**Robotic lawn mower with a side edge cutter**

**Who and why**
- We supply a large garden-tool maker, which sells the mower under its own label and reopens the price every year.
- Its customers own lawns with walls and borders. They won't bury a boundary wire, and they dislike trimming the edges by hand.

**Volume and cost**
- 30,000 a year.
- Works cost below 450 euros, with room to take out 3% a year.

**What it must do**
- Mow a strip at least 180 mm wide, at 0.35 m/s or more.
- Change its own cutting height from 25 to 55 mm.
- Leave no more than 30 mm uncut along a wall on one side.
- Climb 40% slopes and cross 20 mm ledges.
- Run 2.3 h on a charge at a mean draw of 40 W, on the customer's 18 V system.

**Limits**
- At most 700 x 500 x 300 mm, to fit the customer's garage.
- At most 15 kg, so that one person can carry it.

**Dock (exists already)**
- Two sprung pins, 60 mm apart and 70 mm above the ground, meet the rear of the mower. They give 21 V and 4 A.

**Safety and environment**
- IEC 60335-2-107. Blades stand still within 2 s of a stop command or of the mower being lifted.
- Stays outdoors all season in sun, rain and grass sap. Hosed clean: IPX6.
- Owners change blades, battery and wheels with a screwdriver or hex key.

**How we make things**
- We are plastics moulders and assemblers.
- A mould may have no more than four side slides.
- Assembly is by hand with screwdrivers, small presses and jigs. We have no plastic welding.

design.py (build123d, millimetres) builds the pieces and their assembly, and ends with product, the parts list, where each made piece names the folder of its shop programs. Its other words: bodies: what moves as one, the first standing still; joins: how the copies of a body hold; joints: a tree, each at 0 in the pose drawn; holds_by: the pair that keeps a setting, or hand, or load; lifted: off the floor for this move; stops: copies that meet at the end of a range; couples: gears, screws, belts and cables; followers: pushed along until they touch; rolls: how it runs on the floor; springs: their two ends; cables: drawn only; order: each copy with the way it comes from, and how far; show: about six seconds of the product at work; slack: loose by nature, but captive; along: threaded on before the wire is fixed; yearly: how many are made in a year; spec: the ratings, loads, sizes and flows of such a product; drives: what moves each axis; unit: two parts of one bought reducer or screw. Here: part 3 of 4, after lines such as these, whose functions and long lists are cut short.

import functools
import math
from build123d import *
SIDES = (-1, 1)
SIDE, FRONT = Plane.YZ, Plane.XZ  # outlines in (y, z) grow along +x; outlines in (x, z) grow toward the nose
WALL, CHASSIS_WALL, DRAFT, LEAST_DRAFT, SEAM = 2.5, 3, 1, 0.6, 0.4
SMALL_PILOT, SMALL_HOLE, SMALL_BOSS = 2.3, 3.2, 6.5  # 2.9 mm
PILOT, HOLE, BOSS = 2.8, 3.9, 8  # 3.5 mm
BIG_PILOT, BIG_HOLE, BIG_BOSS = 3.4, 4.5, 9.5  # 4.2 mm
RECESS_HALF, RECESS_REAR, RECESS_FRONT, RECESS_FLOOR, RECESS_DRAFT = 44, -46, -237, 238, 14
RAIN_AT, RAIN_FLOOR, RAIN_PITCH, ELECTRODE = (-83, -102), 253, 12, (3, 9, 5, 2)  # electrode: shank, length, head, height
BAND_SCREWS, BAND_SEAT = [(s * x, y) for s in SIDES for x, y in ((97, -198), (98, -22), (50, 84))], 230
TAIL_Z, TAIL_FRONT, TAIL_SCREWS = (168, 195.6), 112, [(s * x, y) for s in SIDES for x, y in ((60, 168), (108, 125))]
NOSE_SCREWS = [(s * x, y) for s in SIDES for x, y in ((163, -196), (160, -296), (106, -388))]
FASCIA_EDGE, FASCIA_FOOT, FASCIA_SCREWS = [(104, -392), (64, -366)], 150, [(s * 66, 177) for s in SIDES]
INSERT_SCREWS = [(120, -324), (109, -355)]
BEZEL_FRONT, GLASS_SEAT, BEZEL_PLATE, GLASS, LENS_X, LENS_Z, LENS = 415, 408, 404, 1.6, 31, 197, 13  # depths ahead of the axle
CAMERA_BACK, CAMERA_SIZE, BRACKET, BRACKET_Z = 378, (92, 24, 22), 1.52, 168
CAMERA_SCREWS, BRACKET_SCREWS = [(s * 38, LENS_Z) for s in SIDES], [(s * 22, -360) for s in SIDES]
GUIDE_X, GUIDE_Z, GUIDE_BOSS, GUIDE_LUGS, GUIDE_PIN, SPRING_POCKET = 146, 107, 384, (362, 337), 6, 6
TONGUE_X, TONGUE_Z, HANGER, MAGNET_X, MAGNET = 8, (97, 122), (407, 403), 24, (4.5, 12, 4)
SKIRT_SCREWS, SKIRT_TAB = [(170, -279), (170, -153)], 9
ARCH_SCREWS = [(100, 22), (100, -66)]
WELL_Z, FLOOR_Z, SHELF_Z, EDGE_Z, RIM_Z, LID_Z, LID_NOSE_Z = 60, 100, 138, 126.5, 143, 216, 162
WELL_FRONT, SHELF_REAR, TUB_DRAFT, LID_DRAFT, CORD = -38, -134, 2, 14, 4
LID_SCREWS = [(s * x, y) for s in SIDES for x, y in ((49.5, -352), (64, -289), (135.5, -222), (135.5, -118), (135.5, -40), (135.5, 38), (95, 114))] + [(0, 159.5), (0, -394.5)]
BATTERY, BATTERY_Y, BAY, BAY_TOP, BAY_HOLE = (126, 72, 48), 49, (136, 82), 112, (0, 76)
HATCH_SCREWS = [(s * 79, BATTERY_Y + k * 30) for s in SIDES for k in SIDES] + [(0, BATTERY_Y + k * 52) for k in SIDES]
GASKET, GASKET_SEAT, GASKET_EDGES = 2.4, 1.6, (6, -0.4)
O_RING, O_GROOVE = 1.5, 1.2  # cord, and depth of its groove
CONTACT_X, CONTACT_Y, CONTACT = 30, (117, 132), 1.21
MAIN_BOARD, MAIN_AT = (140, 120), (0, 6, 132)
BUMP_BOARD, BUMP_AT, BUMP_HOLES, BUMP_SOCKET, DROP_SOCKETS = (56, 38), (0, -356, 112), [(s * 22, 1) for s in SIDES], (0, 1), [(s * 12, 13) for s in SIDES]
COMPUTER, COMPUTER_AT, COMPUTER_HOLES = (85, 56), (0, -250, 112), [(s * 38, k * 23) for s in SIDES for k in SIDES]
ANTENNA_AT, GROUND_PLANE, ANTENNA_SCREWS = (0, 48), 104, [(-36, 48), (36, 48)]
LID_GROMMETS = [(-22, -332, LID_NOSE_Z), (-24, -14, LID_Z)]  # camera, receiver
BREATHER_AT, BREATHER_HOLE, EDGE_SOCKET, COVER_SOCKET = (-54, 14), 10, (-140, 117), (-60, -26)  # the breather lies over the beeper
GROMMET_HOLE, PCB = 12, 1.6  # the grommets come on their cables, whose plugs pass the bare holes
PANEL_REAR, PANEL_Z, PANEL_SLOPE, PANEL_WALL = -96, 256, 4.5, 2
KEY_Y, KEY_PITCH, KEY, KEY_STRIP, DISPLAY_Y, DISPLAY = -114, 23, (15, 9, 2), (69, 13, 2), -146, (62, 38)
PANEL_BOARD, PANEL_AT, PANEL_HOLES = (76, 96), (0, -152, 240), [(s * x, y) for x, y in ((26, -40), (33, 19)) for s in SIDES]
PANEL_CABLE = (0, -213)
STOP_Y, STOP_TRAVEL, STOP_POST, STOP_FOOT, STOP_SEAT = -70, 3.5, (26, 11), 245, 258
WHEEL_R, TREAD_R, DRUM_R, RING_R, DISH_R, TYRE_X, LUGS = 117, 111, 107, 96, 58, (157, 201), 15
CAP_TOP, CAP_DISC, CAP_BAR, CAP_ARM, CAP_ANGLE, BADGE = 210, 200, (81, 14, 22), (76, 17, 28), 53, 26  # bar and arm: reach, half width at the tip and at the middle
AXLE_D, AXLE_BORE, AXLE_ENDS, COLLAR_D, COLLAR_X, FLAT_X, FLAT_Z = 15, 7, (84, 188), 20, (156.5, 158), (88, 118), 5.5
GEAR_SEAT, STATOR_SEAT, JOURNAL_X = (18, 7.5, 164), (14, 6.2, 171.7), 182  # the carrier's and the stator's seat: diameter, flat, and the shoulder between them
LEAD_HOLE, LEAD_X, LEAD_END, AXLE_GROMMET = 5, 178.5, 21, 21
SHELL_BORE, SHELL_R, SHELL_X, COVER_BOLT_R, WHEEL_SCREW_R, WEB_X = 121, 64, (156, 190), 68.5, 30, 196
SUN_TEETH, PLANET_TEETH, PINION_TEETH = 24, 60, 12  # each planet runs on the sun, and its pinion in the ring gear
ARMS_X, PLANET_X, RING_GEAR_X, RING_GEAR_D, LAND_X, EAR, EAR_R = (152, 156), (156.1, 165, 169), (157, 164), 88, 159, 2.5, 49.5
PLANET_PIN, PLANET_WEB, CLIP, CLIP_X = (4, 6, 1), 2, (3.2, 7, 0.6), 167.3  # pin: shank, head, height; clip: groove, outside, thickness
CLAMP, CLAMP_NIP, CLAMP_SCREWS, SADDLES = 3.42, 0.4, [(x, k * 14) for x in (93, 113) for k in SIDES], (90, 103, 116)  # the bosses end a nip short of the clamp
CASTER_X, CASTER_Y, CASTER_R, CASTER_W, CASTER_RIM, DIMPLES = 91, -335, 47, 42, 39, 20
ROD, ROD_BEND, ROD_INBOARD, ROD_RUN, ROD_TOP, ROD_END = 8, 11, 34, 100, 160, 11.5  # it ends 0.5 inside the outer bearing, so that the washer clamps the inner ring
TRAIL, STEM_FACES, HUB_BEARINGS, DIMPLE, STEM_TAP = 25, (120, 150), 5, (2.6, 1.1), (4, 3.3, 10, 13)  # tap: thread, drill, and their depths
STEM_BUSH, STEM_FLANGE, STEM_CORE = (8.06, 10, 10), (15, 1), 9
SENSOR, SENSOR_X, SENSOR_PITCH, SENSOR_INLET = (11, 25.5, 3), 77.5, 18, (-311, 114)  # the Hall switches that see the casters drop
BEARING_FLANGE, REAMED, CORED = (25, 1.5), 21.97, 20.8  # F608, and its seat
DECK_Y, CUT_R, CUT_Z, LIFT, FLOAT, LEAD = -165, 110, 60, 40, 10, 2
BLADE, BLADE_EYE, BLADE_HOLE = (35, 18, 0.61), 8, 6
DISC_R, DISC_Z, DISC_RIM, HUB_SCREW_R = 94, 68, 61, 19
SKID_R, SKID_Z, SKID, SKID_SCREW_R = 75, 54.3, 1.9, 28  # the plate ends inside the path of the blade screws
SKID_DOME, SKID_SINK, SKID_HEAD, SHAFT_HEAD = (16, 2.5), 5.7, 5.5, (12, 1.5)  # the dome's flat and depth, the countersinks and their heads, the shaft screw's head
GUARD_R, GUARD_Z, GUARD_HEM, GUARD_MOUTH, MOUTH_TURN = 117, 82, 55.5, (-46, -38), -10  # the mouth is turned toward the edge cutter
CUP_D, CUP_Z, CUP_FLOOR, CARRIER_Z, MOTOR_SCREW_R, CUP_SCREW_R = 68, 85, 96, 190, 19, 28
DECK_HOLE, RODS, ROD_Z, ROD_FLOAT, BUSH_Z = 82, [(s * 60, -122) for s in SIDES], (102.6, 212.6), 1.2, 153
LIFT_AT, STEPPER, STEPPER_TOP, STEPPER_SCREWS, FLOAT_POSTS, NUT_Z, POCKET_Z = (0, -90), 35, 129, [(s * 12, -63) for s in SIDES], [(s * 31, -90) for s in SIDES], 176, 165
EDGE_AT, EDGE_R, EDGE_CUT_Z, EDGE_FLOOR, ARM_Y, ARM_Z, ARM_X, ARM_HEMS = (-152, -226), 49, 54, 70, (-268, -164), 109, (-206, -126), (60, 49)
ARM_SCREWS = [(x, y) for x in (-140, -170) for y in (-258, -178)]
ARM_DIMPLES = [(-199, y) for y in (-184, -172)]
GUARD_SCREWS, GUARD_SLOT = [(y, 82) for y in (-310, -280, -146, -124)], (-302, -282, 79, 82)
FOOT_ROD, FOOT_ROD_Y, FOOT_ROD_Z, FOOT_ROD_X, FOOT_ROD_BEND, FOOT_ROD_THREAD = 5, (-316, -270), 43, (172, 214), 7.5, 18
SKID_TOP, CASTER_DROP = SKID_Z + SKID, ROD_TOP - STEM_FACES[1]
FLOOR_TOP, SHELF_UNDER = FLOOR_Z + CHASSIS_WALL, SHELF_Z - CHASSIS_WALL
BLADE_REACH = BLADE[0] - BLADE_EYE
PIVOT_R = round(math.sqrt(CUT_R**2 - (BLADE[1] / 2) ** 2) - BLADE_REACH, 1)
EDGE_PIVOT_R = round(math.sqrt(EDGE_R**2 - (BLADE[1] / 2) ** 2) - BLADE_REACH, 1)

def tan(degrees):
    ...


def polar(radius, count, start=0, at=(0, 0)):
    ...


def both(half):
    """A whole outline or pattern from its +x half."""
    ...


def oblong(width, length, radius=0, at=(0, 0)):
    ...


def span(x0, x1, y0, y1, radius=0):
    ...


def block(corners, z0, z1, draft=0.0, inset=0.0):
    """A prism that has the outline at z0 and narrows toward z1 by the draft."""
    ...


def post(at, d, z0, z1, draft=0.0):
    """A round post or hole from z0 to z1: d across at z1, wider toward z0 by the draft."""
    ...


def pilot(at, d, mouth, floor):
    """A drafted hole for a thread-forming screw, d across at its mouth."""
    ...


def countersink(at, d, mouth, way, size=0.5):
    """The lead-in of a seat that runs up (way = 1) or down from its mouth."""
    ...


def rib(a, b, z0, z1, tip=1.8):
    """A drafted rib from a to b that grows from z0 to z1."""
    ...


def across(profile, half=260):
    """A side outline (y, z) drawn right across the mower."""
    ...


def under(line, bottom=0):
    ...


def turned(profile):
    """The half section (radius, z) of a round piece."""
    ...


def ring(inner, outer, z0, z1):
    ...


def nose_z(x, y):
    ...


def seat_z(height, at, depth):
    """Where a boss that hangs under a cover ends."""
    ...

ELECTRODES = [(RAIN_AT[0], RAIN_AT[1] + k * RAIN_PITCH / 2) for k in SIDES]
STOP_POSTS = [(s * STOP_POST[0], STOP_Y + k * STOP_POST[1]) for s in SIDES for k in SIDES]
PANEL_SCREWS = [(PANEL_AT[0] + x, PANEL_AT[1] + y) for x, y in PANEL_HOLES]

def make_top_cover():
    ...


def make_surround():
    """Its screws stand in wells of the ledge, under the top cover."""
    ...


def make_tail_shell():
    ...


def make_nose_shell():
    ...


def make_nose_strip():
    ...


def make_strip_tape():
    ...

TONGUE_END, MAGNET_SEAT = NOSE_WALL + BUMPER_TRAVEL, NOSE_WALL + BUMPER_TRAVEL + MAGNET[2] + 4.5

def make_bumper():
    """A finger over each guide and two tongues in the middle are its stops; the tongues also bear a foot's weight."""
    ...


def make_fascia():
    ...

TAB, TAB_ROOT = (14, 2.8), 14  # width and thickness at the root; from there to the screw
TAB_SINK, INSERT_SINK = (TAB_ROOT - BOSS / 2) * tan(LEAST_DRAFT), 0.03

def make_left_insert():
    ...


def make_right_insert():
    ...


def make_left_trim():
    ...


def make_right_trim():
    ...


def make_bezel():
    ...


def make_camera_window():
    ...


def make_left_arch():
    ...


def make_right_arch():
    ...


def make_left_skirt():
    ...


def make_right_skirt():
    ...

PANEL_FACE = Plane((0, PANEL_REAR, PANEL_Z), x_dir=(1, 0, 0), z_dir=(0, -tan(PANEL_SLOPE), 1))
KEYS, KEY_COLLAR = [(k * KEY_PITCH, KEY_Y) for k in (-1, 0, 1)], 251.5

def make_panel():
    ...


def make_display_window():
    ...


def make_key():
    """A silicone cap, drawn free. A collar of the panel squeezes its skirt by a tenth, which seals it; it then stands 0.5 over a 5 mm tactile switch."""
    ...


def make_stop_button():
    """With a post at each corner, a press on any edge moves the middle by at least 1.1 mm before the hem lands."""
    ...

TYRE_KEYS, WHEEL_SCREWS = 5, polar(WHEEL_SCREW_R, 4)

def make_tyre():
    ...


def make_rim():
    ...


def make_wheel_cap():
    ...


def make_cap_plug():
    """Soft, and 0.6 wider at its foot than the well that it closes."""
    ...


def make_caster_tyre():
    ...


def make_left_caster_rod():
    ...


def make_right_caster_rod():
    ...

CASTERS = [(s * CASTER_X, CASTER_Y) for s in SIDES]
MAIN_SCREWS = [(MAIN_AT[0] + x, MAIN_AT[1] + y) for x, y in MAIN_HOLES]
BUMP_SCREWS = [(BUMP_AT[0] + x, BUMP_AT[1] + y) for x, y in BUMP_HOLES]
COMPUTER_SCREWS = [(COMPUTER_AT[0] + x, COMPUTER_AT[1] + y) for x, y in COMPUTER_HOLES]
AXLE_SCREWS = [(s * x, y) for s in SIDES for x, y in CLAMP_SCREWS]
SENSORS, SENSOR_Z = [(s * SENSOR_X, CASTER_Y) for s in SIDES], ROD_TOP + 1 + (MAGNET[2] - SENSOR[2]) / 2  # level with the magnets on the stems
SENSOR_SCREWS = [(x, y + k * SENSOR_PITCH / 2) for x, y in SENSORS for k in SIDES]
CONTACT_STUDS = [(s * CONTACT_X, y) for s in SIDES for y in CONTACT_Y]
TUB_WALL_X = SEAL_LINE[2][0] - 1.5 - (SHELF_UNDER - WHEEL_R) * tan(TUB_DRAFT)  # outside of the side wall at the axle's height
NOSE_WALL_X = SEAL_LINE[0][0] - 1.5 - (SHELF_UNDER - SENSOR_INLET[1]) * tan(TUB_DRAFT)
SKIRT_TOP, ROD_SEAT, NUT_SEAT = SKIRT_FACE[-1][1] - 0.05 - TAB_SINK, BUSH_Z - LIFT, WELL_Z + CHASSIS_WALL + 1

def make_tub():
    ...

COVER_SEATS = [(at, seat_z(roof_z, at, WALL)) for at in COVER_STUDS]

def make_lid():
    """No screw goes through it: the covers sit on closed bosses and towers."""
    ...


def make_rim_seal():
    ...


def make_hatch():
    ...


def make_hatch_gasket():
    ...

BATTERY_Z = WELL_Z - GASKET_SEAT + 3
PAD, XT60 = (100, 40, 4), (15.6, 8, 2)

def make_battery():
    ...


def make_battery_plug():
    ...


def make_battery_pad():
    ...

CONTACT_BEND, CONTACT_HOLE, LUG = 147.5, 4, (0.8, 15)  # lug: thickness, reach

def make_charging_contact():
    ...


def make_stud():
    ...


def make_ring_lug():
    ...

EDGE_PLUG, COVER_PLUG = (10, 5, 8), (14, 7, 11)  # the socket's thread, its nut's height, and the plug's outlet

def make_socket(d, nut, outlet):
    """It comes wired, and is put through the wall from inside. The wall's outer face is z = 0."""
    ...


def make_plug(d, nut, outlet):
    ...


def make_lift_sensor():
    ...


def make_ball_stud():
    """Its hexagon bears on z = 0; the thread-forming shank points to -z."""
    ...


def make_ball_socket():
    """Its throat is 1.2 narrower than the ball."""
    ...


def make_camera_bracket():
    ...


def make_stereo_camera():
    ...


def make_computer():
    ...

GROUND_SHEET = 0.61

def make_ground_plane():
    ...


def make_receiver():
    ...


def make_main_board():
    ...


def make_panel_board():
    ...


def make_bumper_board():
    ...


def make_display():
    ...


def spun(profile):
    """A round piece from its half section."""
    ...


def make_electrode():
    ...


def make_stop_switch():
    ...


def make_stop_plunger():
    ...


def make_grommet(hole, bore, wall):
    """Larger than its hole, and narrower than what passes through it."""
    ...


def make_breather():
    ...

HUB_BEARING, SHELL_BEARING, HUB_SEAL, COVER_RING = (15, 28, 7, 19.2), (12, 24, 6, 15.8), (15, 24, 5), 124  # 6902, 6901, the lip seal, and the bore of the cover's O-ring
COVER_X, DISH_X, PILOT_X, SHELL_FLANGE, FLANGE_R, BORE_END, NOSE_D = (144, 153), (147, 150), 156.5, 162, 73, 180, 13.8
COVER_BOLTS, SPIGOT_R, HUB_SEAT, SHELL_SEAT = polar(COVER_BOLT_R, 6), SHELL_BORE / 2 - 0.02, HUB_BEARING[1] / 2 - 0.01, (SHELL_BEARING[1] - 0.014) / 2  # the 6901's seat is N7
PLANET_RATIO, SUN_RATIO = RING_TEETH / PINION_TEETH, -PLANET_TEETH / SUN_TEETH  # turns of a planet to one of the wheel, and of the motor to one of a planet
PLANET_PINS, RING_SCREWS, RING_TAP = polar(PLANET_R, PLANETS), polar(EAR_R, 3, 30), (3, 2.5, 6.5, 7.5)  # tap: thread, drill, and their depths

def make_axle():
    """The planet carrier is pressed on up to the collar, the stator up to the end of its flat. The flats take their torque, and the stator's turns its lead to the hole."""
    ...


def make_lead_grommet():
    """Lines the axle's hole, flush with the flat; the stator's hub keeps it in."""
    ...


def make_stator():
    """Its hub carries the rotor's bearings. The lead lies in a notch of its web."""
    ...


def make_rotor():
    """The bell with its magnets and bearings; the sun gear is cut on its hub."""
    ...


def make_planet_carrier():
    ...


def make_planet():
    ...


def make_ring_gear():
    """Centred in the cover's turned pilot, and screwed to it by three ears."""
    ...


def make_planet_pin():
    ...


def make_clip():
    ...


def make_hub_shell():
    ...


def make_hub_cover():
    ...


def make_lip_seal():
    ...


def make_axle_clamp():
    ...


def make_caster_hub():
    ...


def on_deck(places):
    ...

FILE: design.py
MOTOR_SCREWS, HUB_SCREWS, PIVOTS, SKID_SCREWS = polar(MOTOR_SCREW_R, 4, 45), polar(HUB_SCREW_R, 3, 30), polar(PIVOT_R, 3, 90), polar(SKID_SCREW_R, 3, 180)
POST_END, BUSH, MOTOR_RING = POCKET_Z - FLOAT, (8.02, 15, 17), 47  # bush: LM8S; ring: the bore of the motor's O-ring
BUSH_SEATS = (BUSH_Z + 0.5, CARRIER_Z + CHASSIS_WALL - BUSH[2] - 0.5)
CUP_SCREWS = polar(CUP_SCREW_R, 4)
MOTOR_FACE, SHAFT_SHOULDER, SHAFT_D, SHAFT_FLAT, HUB_Z = CUP_FLOOR + CHASSIS_WALL, 12, 10, 4, (SKID_TOP + 7, 78)
HUB_BORE = (SHAFT_D + 0.04, SHAFT_FLAT + 0.02)


def make_motor_carrier():
    top, rods, posts, (screw,) = CARRIER_Z + CHASSIS_WALL, on_deck(RODS), on_deck(FLOAT_POSTS), on_deck([LIFT_AT])
    with BuildPart() as carrier:
        add(block(both([(26, -42, 34), (72, 30, 14), (72, 54, 10), (40, 88, 10)]), top, CARRIER_Z, 2))
        add([post((0, 0), CUP_D, CARRIER_Z + 1, CUP_Z, DRAFT), *(post(at, 20, CARRIER_Z + 1, BUSH_Z, LEAST_DRAFT) for at in rods), *(post(at, 6.3, CARRIER_Z + 1, POST_END, LEAST_DRAFT) for at in posts)])
        add([rib((s * a, b), (s * c, d), top - 1, top + 6, 2) for s in SIDES for a, b, c, d in ((31, 17, 52, 35), (13, 33, 20, 84), (54, 52, 38, 70))])
        holes = [post((0, 0), CUP_D - 2 * CHASSIS_WALL, top + 8, MOTOR_FACE, DRAFT), post((0, 0), 25.2, CUP_Z - 1, MOTOR_FACE + 1), countersink((0, 0), 25.2, MOTOR_FACE, -1), post(screw, 18, CARRIER_Z - 1, top + 1)]
        holes += [post((0, 0), CUP_D - 2 * CHASSIS_WALL, CUP_Z - 1, CUP_FLOOR, DRAFT).cut(*(post(at, BOSS, CUP_FLOOR + 1, CUP_Z - 2, DRAFT) for at in CUP_SCREWS)), *(pilot(at, PILOT, CUP_Z, CUP_FLOOR) for at in CUP_SCREWS)]
        holes += [post(at, 4.5, CUP_Z - 1, MOTOR_FACE + 1) for at in MOTOR_SCREWS] + [ring(MOTOR_RING - 0.4, MOTOR_RING + 4, MOTOR_FACE - O_GROOVE, MOTOR_FACE + 1)]
        low, high = BUSH_SEATS[0] + BUSH[2], BUSH_SEATS[1]
        holes += [tool for at in rods for tool in (post(at, BUSH[1] + 0.2, BUSH_Z - 1, low, LEAST_DRAFT), post(at, BUSH[1] + 0.2, top + 1, high, LEAST_DRAFT), post(at, 13.4, high + 1, low - 1, LEAST_DRAFT))]
        holes += [countersink(at, BUSH[1] + 0.5, z, way, 0.4) for at in rods for z, way in ((BUSH_Z, 1), (top, -1))]
        holes += [tool for at in posts for tool in (pilot(at, SMALL_PILOT, POST_END, POST_END + 11), post(at, 2.8, top + 1, POST_END + 13, LEAST_DRAFT))]
        add(holes, mode=Mode.SUBTRACT)
    return carrier.part


def make_guide_rod():
    with BuildPart() as rod:
        Cylinder(ROD / 2, ROD_Z[1] - ROD_Z[0], align=(Align.CENTER, Align.CENTER, Align.MIN))
        chamfer(rod.edges().filter_by(GeomType.CIRCLE), 0.5)
    return rod.part


NUT_SCREWS, NUT_FLANGE = [(0, k * 8) for k in SIDES], 3.5


def make_lift_slider():
    plate, pockets = NUT_Z + NUT_FLANGE, [(x, y - LIFT_AT[1]) for x, y in FLOAT_POSTS]
    reach = pockets[1][0]
    with BuildPart() as slider:
        add(block(both([(12, -12.5, 6), (reach + 9, -7, 6), (reach + 9, 7, 6), (12, 12.5, 6)]), plate, plate + CHASSIS_WALL, 2))
        add([post(at, 15.6, plate + 1, z, DRAFT) for at in pockets for z in (POCKET_Z, CARRIER_Z)] + [rib((s * 9, 0), (s * (reach - 7), 0), plate + 1, CARRIER_Z - 1.5, 2) for s in SIDES])
        add([post(at, 11.6, CARRIER_Z + 1, POCKET_Z + WALL, LEAST_DRAFT) for at in pockets] + [post(at, 7.2, POCKET_Z - 1, CARRIER_Z) for at in pockets], mode=Mode.SUBTRACT)
        add([post(at, d, plate - 1, plate + 5) for at, d in (((0, 0), 10.3), *((at, 3.2) for at in NUT_SCREWS))], mode=Mode.SUBTRACT)
    return slider.part


STEPPER_HOLES, STEPPER_PLATE = [(s * 13, k * 13) for s in SIDES for k in SIDES], 2.66  # NEMA 14
STEPPER_PLATE_OUTLINE = span(-18.5, 18.5, -18.5, 33, 3)
STEPPER_PLATE_HOLES = [((0, 0), 22.2), *((at, 3.4) for at in STEPPER_HOLES), *(((x, y - LIFT_AT[1]), HOLE) for x, y in STEPPER_SCREWS)]


def make_lift_motor():
    with BuildPart() as motor:
        add([block(oblong(STEPPER, STEPPER, 3), FLOOR_TOP + 0.5, STEPPER_TOP), post((0, 0), 22, STEPPER_TOP, STEPPER_TOP + 2)])
        add([post((0, 0), 8.1, FLOOR_TOP + 4, STEPPER_TOP + 3), *(post(at, 3, STEPPER_TOP - 6, STEPPER_TOP + 1) for at in STEPPER_HOLES)], mode=Mode.SUBTRACT)
    return motor.part


def make_lead_screw():
    return spun([(0, FLOOR_TOP + 4.1), (4, FLOOR_TOP + 4.1), (4, NUT_Z + 26), (3, NUT_Z + 27), (0, NUT_Z + 27)])


def make_lead_nut():
    with BuildPart() as nut:
        revolve(turned([(4.05, 0), (11, 0), (11, NUT_FLANGE), (5.1, NUT_FLANGE), (5.1, 15), (4.05, 15)]), Axis.Z)
        add([post(at, 3, -1, NUT_FLANGE + 1) for at in NUT_SCREWS], mode=Mode.SUBTRACT)
    return nut.part


def make_lift_plate():
    with BuildPart() as plate:
        add(block(STEPPER_PLATE_OUTLINE, 0, STEPPER_PLATE))
        add([post(at, d, -1, 3) for at, d in STEPPER_PLATE_HOLES], mode=Mode.SUBTRACT)
    return plate.part


CUFF, FOLDS, FOLD_R, FOLD_BEND, BELLOWS_WALL = 9, 4, (38, 52), 1.5, 1.6  # the wall is radial: 0.9 across a fold
CUFF_R = (DECK_HOLE / 2 - 3, CUP_D / 2 + (CARRIER_Z - CUFF - CUP_Z) * tan(DRAFT))


def bellows_line():
    """The inner face of the bellows, from its foot to its upper cuff."""
    low, high = FLOOR_TOP + 7, CARRIER_Z - CUFF - 1
    folds = [(FOLD_R[k % 2], low + (high - low) * k / (2 * FOLDS), FOLD_BEND) for k in range(1, 2 * FOLDS)]
    return [(CUFF_R[0], FLOOR_Z - 2.5), (CUFF_R[0], low), *folds, (CUFF_R[1], high), (CUFF_R[1], CARRIER_Z)]


def make_bellows():
    """Its foot is a grommet, which is buttoned into the tub's floor before the deck goes in."""
    line, r = bellows_line(), DECK_HOLE / 2
    foot = [(CUFF_R[0] + BELLOWS_WALL, FLOOR_TOP + 2.5), (r + 4, FLOOR_TOP + 2), (r + 4, FLOOR_TOP), (r + 0.5, FLOOR_TOP), (r + 0.5, FLOOR_Z), (r + 1.5, FLOOR_Z), (r - 0.6, line[0][1])]
    return spun([*line, *((x + BELLOWS_WALL, *rest) for x, *rest in line[:0:-1]), *foot])


def make_band_clamp(radius):
    return spun(span(radius + BELLOWS_WALL - 0.2, radius + BELLOWS_WALL + 0.4, 0, 6))


def flatted(d, flat, z0, z1, draft=0.0):
    """A round with one flat, which widens from z0 by the draft."""
    return post((0, 0), d, z1, z0, draft) & block(span(-d, flat + (z1 + 1 - z0) * tan(draft), -d, d), z1 + 1, z0 - 1, draft)


def cutter_motor(d, face, length, pilot, shaft, screws, thread):
    with BuildPart() as motor:
        revolve(turned([(shaft / 2 + 0.05, face - 2.5), (pilot / 2, face - 2.5), (pilot / 2, face), (d / 2, face, 1), (d / 2, face + length, 3), (0, face + length), (0, face + length - 6), (shaft / 2 + 0.05, face + length - 6)]), Axis.Z)
        add([post(at, thread, face - 1, face + 8) for at in screws], mode=Mode.SUBTRACT)
    return motor.part


MOTOR_LENGTH, EDGE_MOTOR_LENGTH = 60, 48


def make_blade_motor():
    return cutter_motor(57, MOTOR_FACE, MOTOR_LENGTH, 25, SHAFT_SHOULDER, MOTOR_SCREWS, 4)


def make_blade_shaft():
    with BuildPart() as shaft:
        add([post((0, 0), 8, SKID_TOP + 0.3, HUB_Z[0] + 0.3), flatted(SHAFT_D, SHAFT_FLAT, HUB_Z[0] + 0.3, HUB_Z[1]), post((0, 0), SHAFT_SHOULDER, HUB_Z[1], MOTOR_FACE + MOTOR_LENGTH - 6.1)])
        add(post((0, 0), 4, SKID_Z, SKID_TOP + 11), mode=Mode.SUBTRACT)
    return shaft.part


def disc_hub(machined=True):
    (low, high), flange = HUB_Z, DISC_Z + CHASSIS_WALL
    with BuildPart() as hub:
        revolve(turned([(0, low), (6.2, low), (8, DISC_Z), (9.8, DISC_Z), (9.95, flange), (24, flange), (23.7, high - 1, 1), (9, high - 1), (8.5, high), (0, high)]), Axis.Z)
        if machined:
            add([flatted(*HUB_BORE, low - 1, high + 1), *(post(at, 4, flange - 1, high) for at in HUB_SCREWS)], mode=Mode.SUBTRACT)
        else:
            add(post((-0.5, 0), 7, low - 1, high + 1, 2.6), mode=Mode.SUBTRACT)
    return hub.part


def make_disc_hub():
    return disc_hub()


def make_cutting_disc():
    line = [(10, DISC_Z), (38, DISC_Z), (68, DISC_RIM), (DISC_R, DISC_RIM)]
    with BuildPart() as disc:
        revolve(turned([*line, (DISC_R - 0.2, DISC_RIM + 7), (DISC_R - 2.4, DISC_RIM + 7), (DISC_R - 2.8, DISC_RIM + CHASSIS_WALL), *((r, z + CHASSIS_WALL) for r, z in line[2::-1])]), Axis.Z)
        add([post(at, 10, DISC_RIM + 1, DISC_RIM + 8, DRAFT) for at in PIVOTS])
        add([post(at, 5, DISC_RIM - 1, DISC_RIM + 9) for at in PIVOTS] + [post(at, 4.5, DISC_Z - 1, DISC_Z + 4) for at in HUB_SCREWS], mode=Mode.SUBTRACT)
    return disc.part


BLADE_BEVEL, BLADE_LAND, BLADE_CORNER = 20, 0.08, 4
SHOULDER_SIZE, BLADE_SCREW_HEAD, BLADE_THREAD, BLADE_SCREW_BLANK, BLADE_RELIEF = (5.5, 1.3), (10, 2.4), (6, 1.1), 3.55, 3.1  # thread: length, relief


def blade_outline():
    half = BLADE[1] / 2
    return [(BLADE_REACH, -half), (BLADE_REACH, half), (BLADE_CORNER - BLADE_EYE, half), (-BLADE_EYE, half - BLADE_CORNER), (-BLADE_EYE, BLADE_CORNER - half), (BLADE_CORNER - BLADE_EYE, -half)]


def make_blade():
    half, t = BLADE[1] / 2, BLADE[2]
    with BuildPart() as blade:
        add(block(blade_outline(), 0, t))
        add(post((0, 0), BLADE_HOLE, -1, 2), mode=Mode.SUBTRACT)
        add([across([(s * half, BLADE_LAND), (s * (half - 3), BLADE_LAND + 3 * tan(BLADE_BEVEL)), (s * (half + 1), 2), (s * (half + 1), BLADE_LAND)], 40) for s in SIDES], mode=Mode.SUBTRACT)
    return blade.part


def make_blade_screw():
    """The shoulder bears on z = 0; the M4 thread points to -z."""
    (d, length), (head, high), (reach, neck), relief = SHOULDER_SIZE, BLADE_SCREW_HEAD, BLADE_THREAD, BLADE_RELIEF / 2
    with BuildPart() as screw:
        revolve(turned([(0, -reach), (1.6, -reach), (2, 0.4 - reach), (2, -neck), (relief, -neck), (relief, 0), (d / 2, 0), (d / 2, length), (head / 2, length), (head / 2, length + high, 1),
                        (0, length + high)]), Axis.Z)
        with BuildSketch(Plane.XY.offset(length + high)):
            RegularPolygon(1.5, 6, major_radius=False)
        extrude(amount=-2, mode=Mode.SUBTRACT)
    return screw.part


def make_skid_plate():
    """Its dome shuts in the shaft screw, and its own screws lie flush: nothing that the motor drives stands under it."""
    flat, deep = SKID_DOME
    section = lambda r, z: [(0, z - deep), (r, z - deep, SKID), (r + deep, z, SKID), (SKID_R, z)]
    with BuildPart() as plate:
        revolve(turned([*section(flat / 2 + 0.1, 0), *section(flat / 2 - 0.1, SKID)[::-1]]), Axis.Z)
        add([tool for at in SKID_SCREWS for tool in (post(at, SMALL_HOLE, -1, 3), post(at, SMALL_HOLE, 0, (SKID_SINK - SMALL_HOLE) / 2, 45))], mode=Mode.SUBTRACT)
    return plate.part


def skid_hub(bore):
    """The bearing's flange is clamped between the hub and the plate."""
    r, deep = BEARING_FLANGE[0] / 2, BEARING_FLANGE[1]
    with BuildPart() as hub:
        revolve(turned([(bore / 2, deep), (r + 0.15, deep), (r + 0.25, 0), (SKID_SCREW_R + 5, 0), (SKID_SCREW_R + 4.9, 3), (14.1, 3), (14, 7), (bore / 2 + (0.1 if bore < REAMED else 0), 7)]), Axis.Z)
        add([post(at, SMALL_BOSS, 1, 9, DRAFT) for at in SKID_SCREWS] + [rib(a, b, 2, 6.5) for a, b in zip(polar(13, 6), polar(SKID_SCREW_R + 2, 6))])
        add([pilot(at, SMALL_PILOT, 0, 10) for at in SKID_SCREWS] + [countersink((0, 0), REAMED, deep, 1, 0.4)], mode=Mode.SUBTRACT)
    return hub.part


def make_skid_hub():
    return skid_hub(REAMED)


GUARD_FOOT, MOUTH = [(-200, GUARD_Z), (GUARD_MOUTH[0], GUARD_Z), (GUARD_MOUTH[1], GUARD_HEM), (200, GUARD_HEM)], Rot(0, 0, MOUTH_TURN)


def make_blade_guard():
    """Its skirt reaches 4 mm under the blades at the sides and the rear. The front is open, so that the grass comes in upright."""
    top = GUARD_Z + CHASSIS_WALL
    with BuildPart() as guard:
        revolve(turned([(14, GUARD_Z), (GUARD_R - 5, GUARD_Z, 8), (GUARD_R - 3, GUARD_HEM), (GUARD_R, GUARD_HEM), (GUARD_R - 2.2, top, 11), (14, top)]), Axis.Z)
        add([rib(a, b, top - 1, top + 2, 2) for a, b in zip(polar(CUP_D / 2 + 0.3, 12), polar(GUARD_R - 16, 12))])
        add([MOUTH * across(under(GUARD_FOOT)), *(post(at, HOLE, GUARD_Z - 1, top + 1) for at in CUP_SCREWS)], mode=Mode.SUBTRACT)
    return guard.part


# ---------------------------------------------------------------- edge cutter

EDGE_FACE, EDGE_DISC_Z, EDGE_SHAFT = EDGE_FLOOR + CHASSIS_WALL, EDGE_CUT_Z + 1, (6, 2.5, 57, 67)  # shaft: diameter, flat, tip, shoulder
EDGE_SCREWS, EDGE_PIVOTS = polar(13, 3, 60), polar(EDGE_PIVOT_R, 3, 180)
ARM_PLATE = [(-328, 105, 8), (-331, 60, 4), (-325, 36.5, 5), (-148, 36.5, 5), (-134, 55, 4), (-118, 55, 4), (-117, 105, 8)]


def arm_wedge():
    """All that lies outside the drafted inner face of the arm's outer plate."""
    outer = ARM_X[0]
    return FRONT * block([(outer - 40, 30), (outer + 2.3, 30), (outer + 3.17, ARM_Z), (outer - 40, ARM_Z)], 0, 400)


def arm_core():
    """The holes across the arm's outer plate."""
    return [SIDE * post(at, d, ARM_X[0] + 5, ARM_X[0] - 1) for at, d in (*((at, HOLE) for at in GUARD_SCREWS), *(((y, FOOT_ROD_Z), FOOT_ROD + 0.4) for y in FOOT_ROD_Y))]


def make_edge_arm():
    """Its rear wall reaches 5 mm under the blades; the grass comes in under the front one."""
    (outer, inner), (front, rear), under_roof = ARM_X, ARM_Y, ARM_Z - CHASSIS_WALL
    tower = oblong(50, 50, 8, EDGE_AT)
    with BuildPart() as arm:
        add(SIDE * block(ARM_PLATE, outer, outer + 5))
        add(block(span(outer, outer + 5, front, rear), under_roof - 2, ARM_Z))
        add(arm_wedge(), mode=Mode.INTERSECT)
        add(block(span(outer, inner, front, rear), under_roof, ARM_Z))
        add([rib((outer + 1, y), (inner - 2, y), under_roof + 0.5, hem, 2) for y, hem in zip((front + 2, rear - 2), ARM_HEMS)] + [post(EDGE_AT, 48.4, under_roof + 1, EDGE_FLOOR, DRAFT)])
        add(block(tower, ARM_Z - 1, ARM_Z + 16, DRAFT).cut(block(tower, ARM_Z + 17, ARM_Z, DRAFT, WALL), block(oblong(10, 20, at=(EDGE_AT[0] - 4, EDGE_AT[1] + 26)), ARM_Z + 17, ARM_Z + 2, 3)))
        holes = [post(EDGE_AT, 43, ARM_Z + 1, EDGE_FACE, DRAFT), post(EDGE_AT, 16.2, EDGE_FLOOR - 1, EDGE_FACE + 1), *(post(at, BIG_HOLE, under_roof - 1, ARM_Z + 1) for at in ARM_SCREWS)]
        holes.append(post((EDGE_AT[0] + 20, EDGE_AT[1]), 2.5, EDGE_FLOOR - 1, EDGE_FACE + 1))  # drain
        holes += [post(at, 5, ARM_Z + 1, ARM_Z - 1, 10) for at in ARM_DIMPLES]
        add(holes + [post((EDGE_AT[0] + x, EDGE_AT[1] + y), 3.4, EDGE_FLOOR - 1, EDGE_FACE + 1) for x, y in EDGE_SCREWS] + arm_core(), mode=Mode.SUBTRACT)
    return arm.part


def make_edge_motor():
    return cutter_motor(42, EDGE_FACE, EDGE_MOTOR_LENGTH, 16, EDGE_SHAFT[0], EDGE_SCREWS, 3)


def make_edge_shaft():
    d, flat, tip, shoulder = EDGE_SHAFT
    with BuildPart() as shaft:
        add([flatted(d, flat, tip, shoulder), post((0, 0), d, shoulder, EDGE_FACE + EDGE_MOTOR_LENGTH - 6.1)])
        add(post((0, 0), 3, tip - 1, tip + 8), mode=Mode.SUBTRACT)
    return shaft.part


def make_edge_disc():
    d, flat, tip, shoulder = EDGE_SHAFT
    with BuildPart() as disc:
        add(post((0, 0), 2 * EDGE_PIVOT_R + 20, EDGE_DISC_Z, EDGE_DISC_Z + WALL, 2))
        add([post((0, 0), 11.5, EDGE_DISC_Z + 1, shoulder - 0.5, DRAFT), *(post(at, 10, EDGE_DISC_Z + 1, EDGE_DISC_Z + 8, DRAFT) for at in EDGE_PIVOTS)])
        add([rib(a, b, EDGE_DISC_Z + 1, EDGE_DISC_Z + 7) for a, b in zip(polar(5, 3, 180), polar(EDGE_PIVOT_R - 4, 3, 180))])
        add([flatted(d, flat, tip, shoulder, LEAST_DRAFT), post((0, 0), 3.3, EDGE_DISC_Z - 1, tip + 1), *(post(at, 5, EDGE_DISC_Z - 1, EDGE_DISC_Z + 9) for at in EDGE_PIVOTS)], mode=Mode.SUBTRACT)
    return disc.part


# ---------------------------------------------------------------- standard parts

FLOAT_SPRING, BUMPER_SPRING, STOP_SPRING = (11, 0.7, CARRIER_Z - POCKET_Z - WALL), (9, 0.8, GUIDE_BOSS - GUIDE_LUGS[0] - 0.1), (10, 0.6, STOP_SEAT - STOP_FOOT)  # outside, wire, fitted length
SMALL_BEARING = (8, 22, 7, 12.5)  # F608: bore, outside, width, outside of the inner ring


def make_sleeve(bore, outer, length):
    return spun(span(bore / 2, outer / 2, 0, length))


def make_spring(outer, wire, length):
    return make_sleeve(outer - 2 * wire, outer, length)


def make_inner_ring(bore, outer, width, split):
    return spun([(bore / 2, 0, 0.3), (split / 2, 0), (split / 2, width), (bore / 2, width, 0.3)])


def make_outer_ring(bore, outer, width, split):
    return spun([(split / 2 + 0.05, 0), (outer / 2, 0, 0.3), (outer / 2, width, 0.3), (split / 2 + 0.05, width)])


def make_flanged_ring(bore, outer, width, split):
    flange, thick = BEARING_FLANGE
    return spun([(split / 2 + 0.05, 0), (flange / 2, 0), (flange / 2, thick), (outer / 2, thick), (outer / 2, width, 0.3), (split / 2 + 0.05, width)])

def make_stem_bush():
    (bore, seat, length), (flange, thick) = STEM_BUSH, STEM_FLANGE
    r = seat / 2 + 0.025
    return spun([(bore / 2 + 0.3, 0), (flange / 2, 0), (flange / 2, thick), (r, thick), (r, length - 0.5), (r - 0.3, length), (bore / 2, length), (bore / 2, 0.3)])


def make_o_ring(bore):
    with BuildPart() as seal:
        Torus((bore + O_RING) / 2, O_RING / 2)
    return seal.part


def pan_head(shank, head, high):
    with BuildPart() as screw:
        revolve(turned([*shank, (head / 2, 0), (head / 2, high * 0.55), (head * 0.33, high), (0, high)]), Axis.Z)
        add([block(oblong(*size), high + 0.1, high * 0.4) for size in ((head * 0.5, head * 0.12), (head * 0.12, head * 0.5))], mode=Mode.SUBTRACT)
    return screw.part


def make_tapping_screw(d, length):
    return pan_head([(0, -length), (0.1 * d, -length), (d / 2, 0.8 * d - length), (d / 2, 0)], 1.9 * d, 0.83 * d)


def make_machine_screw(d, length):
    head, high = {3: (5.6, 2.4), 4: (8, 3.1), 5: (9.5, 3.7)}[d]
    return pan_head([(0, -length), (0.39 * d, -length), (d / 2, 0.12 * d - length), (d / 2, 0)], head, high)


def make_skid_screw():
    """ISO 7050: the face of its head lies on z = 0."""
    d, length, r = 2.9, 9.5, SKID_HEAD / 2
    with BuildPart() as screw:
        revolve(turned([(0, -length), (0.1 * d, -length), (d / 2, 0.8 * d - length), (d / 2, d / 2 - r), (r, 0), (0, 0)]), Axis.Z)
        add([block(oblong(*size), 0.1, -1.2) for size in ((2.8, 0.7), (0.7, 2.8))], mode=Mode.SUBTRACT)
    return screw.part


def make_shaft_screw():
    """M4 x 10 with a wide, flat head."""
    head, high = SHAFT_HEAD
    with BuildPart() as screw:
        revolve(turned([(0, -10), (1.6, -10), (2, -9.5), (2, 0), (head / 2, 0), (head / 2, high, 0.8), (0, high)]), Axis.Z)
        with BuildSketch(Plane.XY.offset(high)):
            RegularPolygon(1.25, 6, major_radius=False)
        extrude(amount=-high, mode=Mode.SUBTRACT)
    return screw.part


def make_nut(d, flats, high, lock=0.0):
    with BuildPart() as nut:
        with BuildSketch():
            RegularPolygon(flats / 2, 6, major_radius=False)
            Circle(d / 2, mode=Mode.SUBTRACT)
        extrude(amount=high)
        if lock:
            add(ring(d, flats - 1, high, high + lock))
    return nut.part


GUIDE_LENGTH = GUIDE_BOSS - GUIDE_LUGS[1] + 3


def make_guide_screw():
    """ISO 7379: the shoulder bears on z = 0."""
    with BuildPart() as screw:
        revolve(turned([(0, -9.5), (2.5, -9.5), (2.5, 0), (GUIDE_PIN / 2, 0), (GUIDE_PIN / 2, GUIDE_LENGTH), (5, GUIDE_LENGTH), (5, GUIDE_LENGTH + 4.5), (0, GUIDE_LENGTH + 4.5)]), Axis.Z)
        with BuildSketch(Plane.XY.offset(GUIDE_LENGTH + 4.5)):
            RegularPolygon(1.5, 6, major_radius=False)
        extrude(amount=-2.5, mode=Mode.SUBTRACT)
    return screw.part


def make_insert(d, length):
    return spun(span(d / 2, d / 2 + 0.5, -length, 0))


def make_collar():
    with BuildPart() as collar:
        revolve(turned([(4.01, 0), (8, 0), (8, 7.5), (6, 7.5), (6, 8), (4.01, 8)]), Axis.Z)
        add(SIDE * post((0, 4), 4, 0, 9), mode=Mode.SUBTRACT)
    return collar.part


def make_set_screw():
    """ISO 4028, with a dog point."""
    with BuildPart() as screw:
        revolve(turned([(0, -6), (1.25, -6), (1.25, -4.8), (2, -4.6), (2, 0), (0, 0)]), Axis.Z)
        with BuildSketch():
            RegularPolygon(1, 6, major_radius=False)
        extrude(amount=-2, mode=Mode.SUBTRACT)
    return screw.part


# ---------------------------------------------------------------- assembly

UP, DOWN, FORE, AFT = (0, 0, 1), (0, 0, -1), (0, -1, 0), (0, 1, 0)
HERE, DECK, EDGE, LIFTER, STOP = Location(), Pos(0, DECK_Y), Pos(*EDGE_AT), Pos(*LIFT_AT), Pos(0, STOP_Y)
CAP_WAY = (0, math.cos(math.radians(CAP_ANGLE)), math.sin(math.radians(CAP_ANGLE)))
AXLES = [Location(Plane((0, 0, WHEEL_R), x_dir=UP, z_dir=(s, 0, 0))) for s in SIDES]  # the right side (-x) comes first
WHEELS = [Location(Plane((0, 0, WHEEL_R), x_dir=CAP_WAY, z_dir=(s, 0, 0))) for s in SIDES]
PLANET_TURNS = [s * (CAP_ANGLE - 90) * PLANET_RATIO for s in SIDES]
ROLLERS = [Location(Plane((s * CASTER_X, CASTER_Y + TRAIL, CASTER_R), x_dir=UP, z_dir=(s, 0, 0))) for s in SIDES]
OUTLET = Location(Plane((-TUB_WALL_X, *EDGE_SOCKET), x_dir=FORE, z_dir=(-1, 0, -tan(TUB_DRAFT))))
INLETS = [Location(Plane((s * NOSE_WALL_X, *SENSOR_INLET), z_dir=(s, 0, -tan(TUB_DRAFT)))) for s in SIDES]
COVER_OUTLET, SOCKET_RING = Pos(*COVER_SOCKET, LID_Z), Pos(0, 0, O_RING / 2 - CHASSIS_WALL - O_GROOVE)
LUG_Z, BATTERY_TOP = NUT_SEAT + 3.2, BATTERY_Z + BATTERY[2]
WIRE, PANEL_WIRE, CAMERA_WIRE, RAIN_WIRE, MOTOR_CORE, SQUEEZE = 3, 4, 4.5, 1.6, 1.3, 0.88  # a grommet's bore is that share of its cable


def facing(point, way):
    return Location(Plane(point, z_dir=way))


def heads(places, z, way=UP, frame=HERE):
    """Places of screws whose heads bear at z and look that way."""
    return [frame * facing((*at[:2], z), way) for at in places]


def copies(piece, *places):
    return [place * piece for some in places for place in some]


if __name__ == "__main__":
    small, usual, big = make_tapping_screw(2.9, 9.5), make_tapping_screw(3.5, 13), make_tapping_screw(4.2, 16)
    m3, m4, long_m4, blade_screw, blade, insert = make_machine_screw(3, 6), make_machine_screw(4, 10), make_machine_screw(4, 12), make_blade_screw(), make_blade(), make_insert(4, 6)
    small_inner, small_outer, washer, big_washer = make_inner_ring(*SMALL_BEARING), make_flanged_ring(*SMALL_BEARING), make_sleeve(3.2, 9, 0.8), make_sleeve(4.3, 12, 1)
    magnet, grommet = make_sleeve(*MAGNET), make_grommet(GROMMET_HOLE, WIRE * SQUEEZE, CHASSIS_WALL)
    hub_seat, shell_seat, long_m3 = Pos(0, 0, COLLAR_X[0] - HUB_BEARING[2]), Pos(0, 0, JOURNAL_X), make_machine_screw(3, 8)
    pins = [[axle * Pos(*at) for at in PLANET_PINS] for axle in AXLES]
    stem_seats = [facing((*at, z), way) for at in CASTERS for z, way in zip(STEM_FACES, (UP, DOWN))]
    roller_seats = [roller * facing((0, 0, s * (HUB_BEARINGS + 7)), (0, 0, -s)) for roller in ROLLERS for s in SIDES]
    ball_seats = [facing((*at, z), DOWN) for at, z in COVER_SEATS]
    rod_nuts = [[Location(Plane((x, y, FOOT_ROD_Z), x_dir=AFT, z_dir=(s, 0, 0))) for y in FOOT_ROD_Y] for x, s in ((ARM_X[0] + 2.48, 1), (ARM_X[0], -1))]
    lugs = [Pos(s * CONTACT_X, CONTACT_Y[1], LUG_Z) * Rot(0, 0, 90 + s * 90) for s in SIDES]
    magnets = [facing((s * MAGNET_X, -MAGNET_SEAT, GUIDE_Z), AFT) for s in SIDES]
    collars = [Pos(*at, STEM_FACES[0] - 8) * Rot(0, 0, 90 - s * 90) for s, at in zip(SIDES, CASTERS)] + [roller * Pos(0, 0, -HUB_BEARINGS - 15) * Rot(0, 0, 180) for roller in ROLLERS]
    blade_drop = SHOULDER_SIZE[1] - 0.03
    assembly = Compound(children=[
        HERE * make_tub(),  # Chassis tub-1
        HERE * make_lid(),  # Chassis lid-1
        Pos(0, 0, SHELF_Z + CORD / 2) * make_rim_seal(),  # Rim seal-1
        *copies(usual, heads(LID_SCREWS, RIM_Z - CHASSIS_WALL, DOWN)),  # Lid screw
        *copies(grommet, INLETS, [Pos(*LID_GROMMETS[1])]),  # Cable grommet
        Pos(*LID_GROMMETS[0]) * make_grommet(GROMMET_HOLE, CAMERA_WIRE * SQUEEZE, CHASSIS_WALL),  # Camera grommet-1
        OUTLET * make_socket(*EDGE_PLUG),  # Edge socket-1
        OUTLET * SOCKET_RING * make_o_ring(EDGE_PLUG[0]),  # Socket O-ring-1
        OUTLET * make_nut(EDGE_PLUG[0], 16, EDGE_PLUG[1]),  # Socket nut-1
        OUTLET * make_plug(*EDGE_PLUG),  # Edge plug-1
        COVER_OUTLET * make_socket(*COVER_PLUG),  # Cover socket-1
        COVER_OUTLET * SOCKET_RING * make_o_ring(COVER_PLUG[0]),  # Cover socket O-ring-1
        COVER_OUTLET * make_nut(COVER_PLUG[0], 21, COVER_PLUG[1]),  # Cover socket nut-1
        COVER_OUTLET * make_plug(*COVER_PLUG),  # Cover plug-1
        Pos(*BREATHER_AT, LID_Z) * make_breather(),  # Breather-1
        Pos(0, BATTERY_Y, BATTERY_Z) * make_battery(),  # Battery-1
        Pos(*BAY_HOLE, BATTERY_TOP) * make_battery_plug(),  # Battery plug-1
        Pos(0, BATTERY_Y - 6, BAY_TOP - PAD[2]) * make_battery_pad(),  # Battery pad-1
        Pos(0, BATTERY_Y, WELL_Z - GASKET_SEAT) * make_hatch(),  # Battery hatch-1
        Pos(0, BATTERY_Y, WELL_Z - GASKET_SEAT) * make_hatch_gasket(),  # Hatch gasket-1
        *copies(usual, heads(HATCH_SCREWS, WELL_Z - GASKET_SEAT - WALL, DOWN)),  # Hatch screw
        *copies(make_charging_contact(), [Pos(s * CONTACT_X, CONTACT_BEND, WELL_Z) for s in SIDES]),  # Charging contact
        *copies(make_stud(), heads(CONTACT_STUDS, WELL_Z - CONTACT)),  # Contact stud
        *copies(make_o_ring(4), heads(CONTACT_STUDS, WELL_Z + O_GROOVE - O_RING / 2)),  # Contact O-ring
        *copies(make_nut(4, 7, 3.2), heads(CONTACT_STUDS, NUT_SEAT), [lug * Pos(0, 0, LUG[0]) for lug in lugs]),  # Contact nut
        *copies(make_ring_lug(), lugs),  # Contact lug
        Pos(*MAIN_AT) * make_main_board(),  # Main board-1
        Pos(*BUMP_AT) * make_bumper_board(),  # Bumper board-1
        Pos(*COMPUTER_AT) * make_computer(),  # Vision computer-1
        *copies(small, heads(MAIN_SCREWS, MAIN_AT[2] + PCB), heads(BUMP_SCREWS, BUMP_AT[2] + PCB), heads(COMPUTER_SCREWS, COMPUTER_AT[2] + PCB)),  # Board screw
        Pos(*ANTENNA_AT, LID_Z) * make_ground_plane(),  # Ground plane-1
        Pos(*ANTENNA_AT, LID_Z + GROUND_SHEET) * make_receiver(),  # RTK receiver-1
        *copies(usual, heads(ANTENNA_SCREWS, LID_Z + GROUND_SHEET + WALL)),  # Receiver screw
        HERE * make_camera_bracket(),  # Camera bracket-1
        FRONT.location * Pos(0, LENS_Z, CAMERA_BACK) * make_stereo_camera(),  # Stereo camera-1
        *copies(make_sleeve(LENS, 20, 3), heads([(s * LENS_X, LENS_Z) for s in SIDES], CAMERA_BACK + CAMERA_SIZE[2], UP, FRONT.location)),  # Lens gasket
        *copies(m3, heads(CAMERA_SCREWS, CAMERA_BACK - BRACKET, DOWN, FRONT.location)),  # Camera screw
        *copies(usual, heads(BRACKET_SCREWS, BRACKET_Z + BRACKET)),  # Bracket screw
        HERE * make_fascia(),  # Camera fascia-1
        HERE * make_bezel(),  # Camera bezel-1
        HERE * make_camera_window(),  # Camera window-1
        *copies(usual, heads(FASCIA_SCREWS, CAMERA_BACK - BRACKET, DOWN, FRONT.location)),  # Fascia screw
        HERE * make_right_insert(),  # Right insert-1
        HERE * make_left_insert(),  # Left insert-1
        HERE * make_right_trim(),  # Right trim-1
        HERE * make_left_trim(),  # Left trim-1
        *copies(usual, heads([(s * x, y) for s in SIDES for x, y in INSERT_SCREWS], SHELF_Z + TAB[1] - TAB_SINK - INSERT_SINK)),  # Insert screw
        HERE * make_top_cover(),  # Top cover-1
        HERE * make_surround(),  # Rear surround-1
        *copies(make_ball_stud(), ball_seats),  # Cover ball stud
        *copies(make_ball_socket(), ball_seats),  # Ball socket
        *copies(usual, heads(BAND_SCREWS, BAND_SEAT + WALL)),  # Surround screw
        HERE * make_nose_shell(),  # Nose shell-1
        *copies(usual, [facing((*at, seat_z(nose_z, at, WALL) - CHASSIS_WALL), DOWN) for at in NOSE_SCREWS]),  # Nose screw
        HERE * make_tail_shell(),  # Tail shell-1
        *copies(usual, heads(TAIL_SCREWS, SHELF_Z + WALL)),  # Tail screw
        HERE * make_nose_strip(),  # Nose strip-1
        HERE * make_strip_tape(),  # Strip tape-1
        HERE * make_right_arch(),  # Right wheel arch-1
        HERE * make_left_arch(),  # Left wheel arch-1
        *copies(usual, heads([(s * x, y) for s in SIDES for x, y in ARCH_SCREWS], LID_Z + CHASSIS_WALL)),  # Arch screw
        HERE * make_right_skirt(),  # Right skirt-1
        HERE * make_left_skirt(),  # Left skirt-1
        *copies(usual, heads([(s * x, y) for s in SIDES for x, y in SKIRT_SCREWS], SKIRT_TOP - TAB[1] + 2 * TAB_SINK, DOWN)),  # Skirt screw
        HERE * make_bumper(),  # Bumper-1
        *copies(make_insert(5, 10), [facing((s * GUIDE_X, -GUIDE_BOSS, GUIDE_Z), AFT) for s in SIDES]),  # Bumper insert
        *copies(make_guide_screw(), [facing((s * GUIDE_X, -GUIDE_BOSS, GUIDE_Z), AFT) for s in SIDES]),  # Bumper guide screw
        *copies(make_spring(*BUMPER_SPRING), [facing((s * GUIDE_X, -GUIDE_BOSS, GUIDE_Z), AFT) for s in SIDES]),  # Bumper spring
        *copies(insert, magnets),  # Magnet insert
        *copies(magnet, magnets),  # Bumper magnet
        *copies(m4, [seat * Pos(0, 0, MAGNET[2]) for seat in magnets]),  # Magnet screw
        Pos(*PANEL_AT) * make_panel_board(),  # Panel board-1
        *copies(small, heads(PANEL_SCREWS, PANEL_AT[2] + PCB)),  # Panel screw
        Pos(*PANEL_CABLE, RECESS_FLOOR) * make_grommet(GROMMET_HOLE, PANEL_WIRE * SQUEEZE, WALL),  # Panel grommet-1
        Pos(0, DISPLAY_Y, PANEL_AT[2] + PCB) * make_display(),  # Display-1
        *copies(make_key(), [Pos(*at, PANEL_AT[2] + PCB) for at in KEYS]),  # Key
        HERE * make_panel(),  # Control panel-1
        PANEL_FACE.location * Pos(0, DISPLAY_Y - PANEL_REAR, -1) * make_display_window(),  # Display window-1
        *copies(make_electrode(), [Pos(*at, RAIN_FLOOR) for at in ELECTRODES]),  # Rain electrode
        STOP * make_stop_button(),  # Stop button-1
        STOP * Pos(0, 0, RECESS_FLOOR) * make_stop_switch(),  # Stop switch-1
        STOP * Pos(0, 0, RECESS_FLOOR) * make_stop_plunger(),  # Stop switch plunger-1
        STOP * Pos(0, 0, RECESS_FLOOR - WALL - 6) * make_nut(12, 18, 6),  # Switch nut-1
        *copies(make_spring(*STOP_SPRING), [Pos(*at, STOP_FOOT) for at in STOP_POSTS]),  # Stop spring
        *copies(washer, heads(STOP_POSTS, STOP_FOOT - WALL, DOWN)),  # Stop washer
        *copies(small, heads(STOP_POSTS, STOP_FOOT - WALL - 0.8, DOWN)),  # Stop screw
        *copies(make_axle(), AXLES),  # Axle
        *copies(make_grommet(AXLE_GROMMET, AXLE_D - 0.6, CHASSIS_WALL), [axle * Pos(0, 0, TUB_WALL_X) for axle in AXLES]),  # Axle grommet
        *copies(make_sleeve(3.9, AXLE_BORE + 0.8, 20), [axle * Pos(0, 0, AXLE_ENDS[0] + 2) for axle in AXLES]),  # Axle cable gland
        *copies(make_lead_grommet(), AXLES),  # Lead grommet
        *copies(make_axle_clamp(), [Pos(s * sum(FLAT_X) / 2, 0, WHEEL_R + FLAT_Z) for s in SIDES]),  # Axle clamp
        *copies(make_insert(4, 8), heads(AXLE_SCREWS, WHEEL_R + FLAT_Z - CLAMP_NIP)),  # Axle clamp insert
        *copies(long_m4, heads(AXLE_SCREWS, WHEEL_R + FLAT_Z + CLAMP)),  # Axle clamp screw, thread lock
        *copies(make_stator(), AXLES),  # Wheel motor stator
        *copies(make_rotor(), [axle * Rot(0, 0, turn * SUN_RATIO + 180 / SUN_TEETH) for axle, turn in zip(AXLES, PLANET_TURNS)]),  # Wheel motor rotor
        *copies(make_planet_carrier(), AXLES),  # Planet carrier
        *copies(make_planet_pin(), *pins),  # Planet pin
        *copies(make_planet(), [pin * Rot(0, 0, turn) for side, turn in zip(pins, PLANET_TURNS) for pin in side]),  # Planet gear
        *copies(make_clip(), [pin * Pos(0, 0, CLIP_X) for side in pins for pin in side]),  # Planet clip
        *copies(make_ring_gear(), WHEELS),  # Ring gear
        *copies(long_m3, *(heads(RING_SCREWS, LAND_X + EAR, UP, wheel) for wheel in WHEELS)),  # Ring gear screw, thread lock
        *copies(make_hub_shell(), WHEELS),  # Hub shell
        *copies(make_hub_cover(), WHEELS),  # Hub cover
        *copies(make_lip_seal(), [wheel * Pos(0, 0, COVER_X[0]) for wheel in WHEELS]),  # Hub seal
        *copies(make_o_ring(COVER_RING), [wheel * Pos(0, 0, SHELL_X[0] - O_GROOVE + O_RING / 2) for wheel in WHEELS]),  # Hub O-ring
        *copies(make_inner_ring(*HUB_BEARING), [axle * hub_seat for axle in AXLES]),  # Hub bearing 2RS inner ring
        *copies(make_outer_ring(*HUB_BEARING), [wheel * hub_seat for wheel in WHEELS]),  # Hub bearing 2RS outer ring
        *copies(make_inner_ring(*SHELL_BEARING), [axle * shell_seat for axle in AXLES]),  # Shell bearing 2RS inner ring
        *copies(make_outer_ring(*SHELL_BEARING), [wheel * shell_seat for wheel in WHEELS]),  # Shell bearing 2RS outer ring
        *copies(m4, *(heads(COVER_BOLTS, COVER_X[1], DOWN, wheel) for wheel in WHEELS)),  # Hub cover screw, thread lock
        *copies(make_rim(), WHEELS),  # Wheel rim
        *copies(make_tyre(), WHEELS),  # Tyre
        *copies(m4, *(heads(WHEEL_SCREWS, WEB_X + CHASSIS_WALL, UP, wheel) for wheel in WHEELS)),  # Wheel screw, thread lock
        *copies(make_wheel_cap(), WHEELS),  # Wheel cap
        *copies(make_sleeve(5.3, 10, 0.5), [wheel * Pos(0, 0, WEB_X + CHASSIS_WALL + 2) for wheel in WHEELS]),  # Cap wave washer
        *copies(make_machine_screw(5, 8), [wheel * Pos(0, 0, WEB_X + CHASSIS_WALL + 2.5) for wheel in WHEELS]),  # Cap screw
        *copies(make_cap_plug(), WHEELS),  # Cap plug
        Pos(*CASTERS[0]) * make_right_caster_rod(),  # Right caster rod-1
        Pos(*CASTERS[1]) * make_left_caster_rod(),  # Left caster rod-1
        *copies(make_stem_bush(), stem_seats),  # Stem bush
        *copies(big_washer, heads(CASTERS, ROD_TOP)),  # Stem washer
        *copies(magnet, heads(CASTERS, ROD_TOP + 1)),  # Stem magnet
        *copies(long_m4, heads(CASTERS, ROD_TOP + 1 + MAGNET[2])),  # Stem screw, thread lock
        *copies(make_lift_sensor(), [Pos(*at, SENSOR_Z) for at in SENSORS]),  # Lift sensor
        *copies(small, heads(SENSOR_SCREWS, SENSOR_Z + SENSOR[2])),  # Sensor screw
        *copies(small_inner, roller_seats),  # Caster bearing 2RS inner ring
        *copies(small_outer, roller_seats),  # Caster bearing 2RS outer ring
        *copies(make_sleeve(8.2, 12, 2 * HUB_BEARINGS), [roller * Pos(0, 0, -HUB_BEARINGS) for roller in ROLLERS]),  # Caster spacer
        *copies(make_collar(), collars),  # Caster collar
        *copies(make_set_screw(), [collar * facing((ROD / 2 - DIMPLE[1] + 6, 0, 4), (1, 0, 0)) for collar in collars]),  # Collar screw, thread lock
        *copies(big_washer, [roller * Pos(0, 0, HUB_BEARINGS + 7) for roller in ROLLERS]),  # Caster washer
        *copies(m4, [roller * Pos(0, 0, HUB_BEARINGS + 8) for roller in ROLLERS]),  # Caster screw, thread lock
        *copies(make_caster_hub(), ROLLERS),  # Caster hub
        *copies(make_caster_tyre(), ROLLERS),  # Caster tyre
        *copies(make_guide_rod(), [Pos(*at, ROD_Z[0]) for at in RODS]),  # Guide rod
        DECK * make_motor_carrier(),  # Motor carrier-1
        *copies(make_sleeve(*BUSH), [Pos(*at, z) for at in RODS for z in BUSH_SEATS]),  # Guide bush
        DECK * make_bellows(),  # Bellows-1

        DECK * Pos(0, 0, CARRIER_Z - 6.05) * make_band_clamp(CUFF_R[1]),  # Upper bellows clamp-1
        LIFTER * make_lift_motor(),  # Lift motor-1
        LIFTER * make_lead_screw(),  # Lead screw-1
        LIFTER * Pos(0, 0, NUT_Z) * make_lead_nut(),  # Lead nut-1
        LIFTER * Pos(0, 0, STEPPER_TOP) * make_lift_plate(),  # Lift motor plate-1
        *copies(m3, heads(STEPPER_HOLES, STEPPER_TOP + STEPPER_PLATE, UP, LIFTER)),  # Lift motor screw
        *copies(usual, heads(STEPPER_SCREWS, STEPPER_TOP + STEPPER_PLATE)),  # Lift plate screw
        LIFTER * make_lift_slider(),  # Lift slider-1
        *copies(m3, heads(NUT_SCREWS, NUT_Z + NUT_FLANGE + CHASSIS_WALL, UP, LIFTER)),  # Slider screw
        *copies(make_spring(*FLOAT_SPRING), [Pos(*at, POCKET_Z + WALL) for at in FLOAT_POSTS]),  # Float spring
        *copies(washer, heads(FLOAT_POSTS, POST_END, DOWN)),  # Float washer
        *copies(small, heads(FLOAT_POSTS, POST_END - 0.8, DOWN)),  # Float screw
        DECK * make_blade_motor(),  # Blade motor-1
        DECK * Pos(0, 0, MOTOR_FACE - O_GROOVE + O_RING / 2) * make_o_ring(MOTOR_RING),  # Motor O-ring-1
        DECK * make_blade_shaft(),  # Blade motor shaft-1
        DECK * make_blade_guard(),  # Blade guard-1
        *copies(usual, heads(CUP_SCREWS, GUARD_Z, DOWN, DECK)),  # Blade guard screw
        *copies(big_washer, heads(MOTOR_SCREWS, CUP_FLOOR, DOWN, DECK)),  # Blade motor washer
        *copies(m4, heads(MOTOR_SCREWS, CUP_FLOOR - 1, DOWN, DECK)),  # Blade motor screw, thread lock
        DECK * make_disc_hub(),  # Disc hub-1
        DECK * make_cutting_disc(),  # Cutting disc-1
        *copies(m4, heads(HUB_SCREWS, DISC_Z, DOWN, DECK)),  # Disc screw, thread lock
        *copies(insert, heads(PIVOTS, DISC_RIM, DOWN, DECK), heads(EDGE_PIVOTS, EDGE_DISC_Z, DOWN, EDGE)),  # Blade insert
        *copies(blade_screw, heads(PIVOTS, DISC_RIM, DOWN, DECK), heads(EDGE_PIVOTS, EDGE_DISC_Z, DOWN, EDGE)),  # Blade screw, thread lock
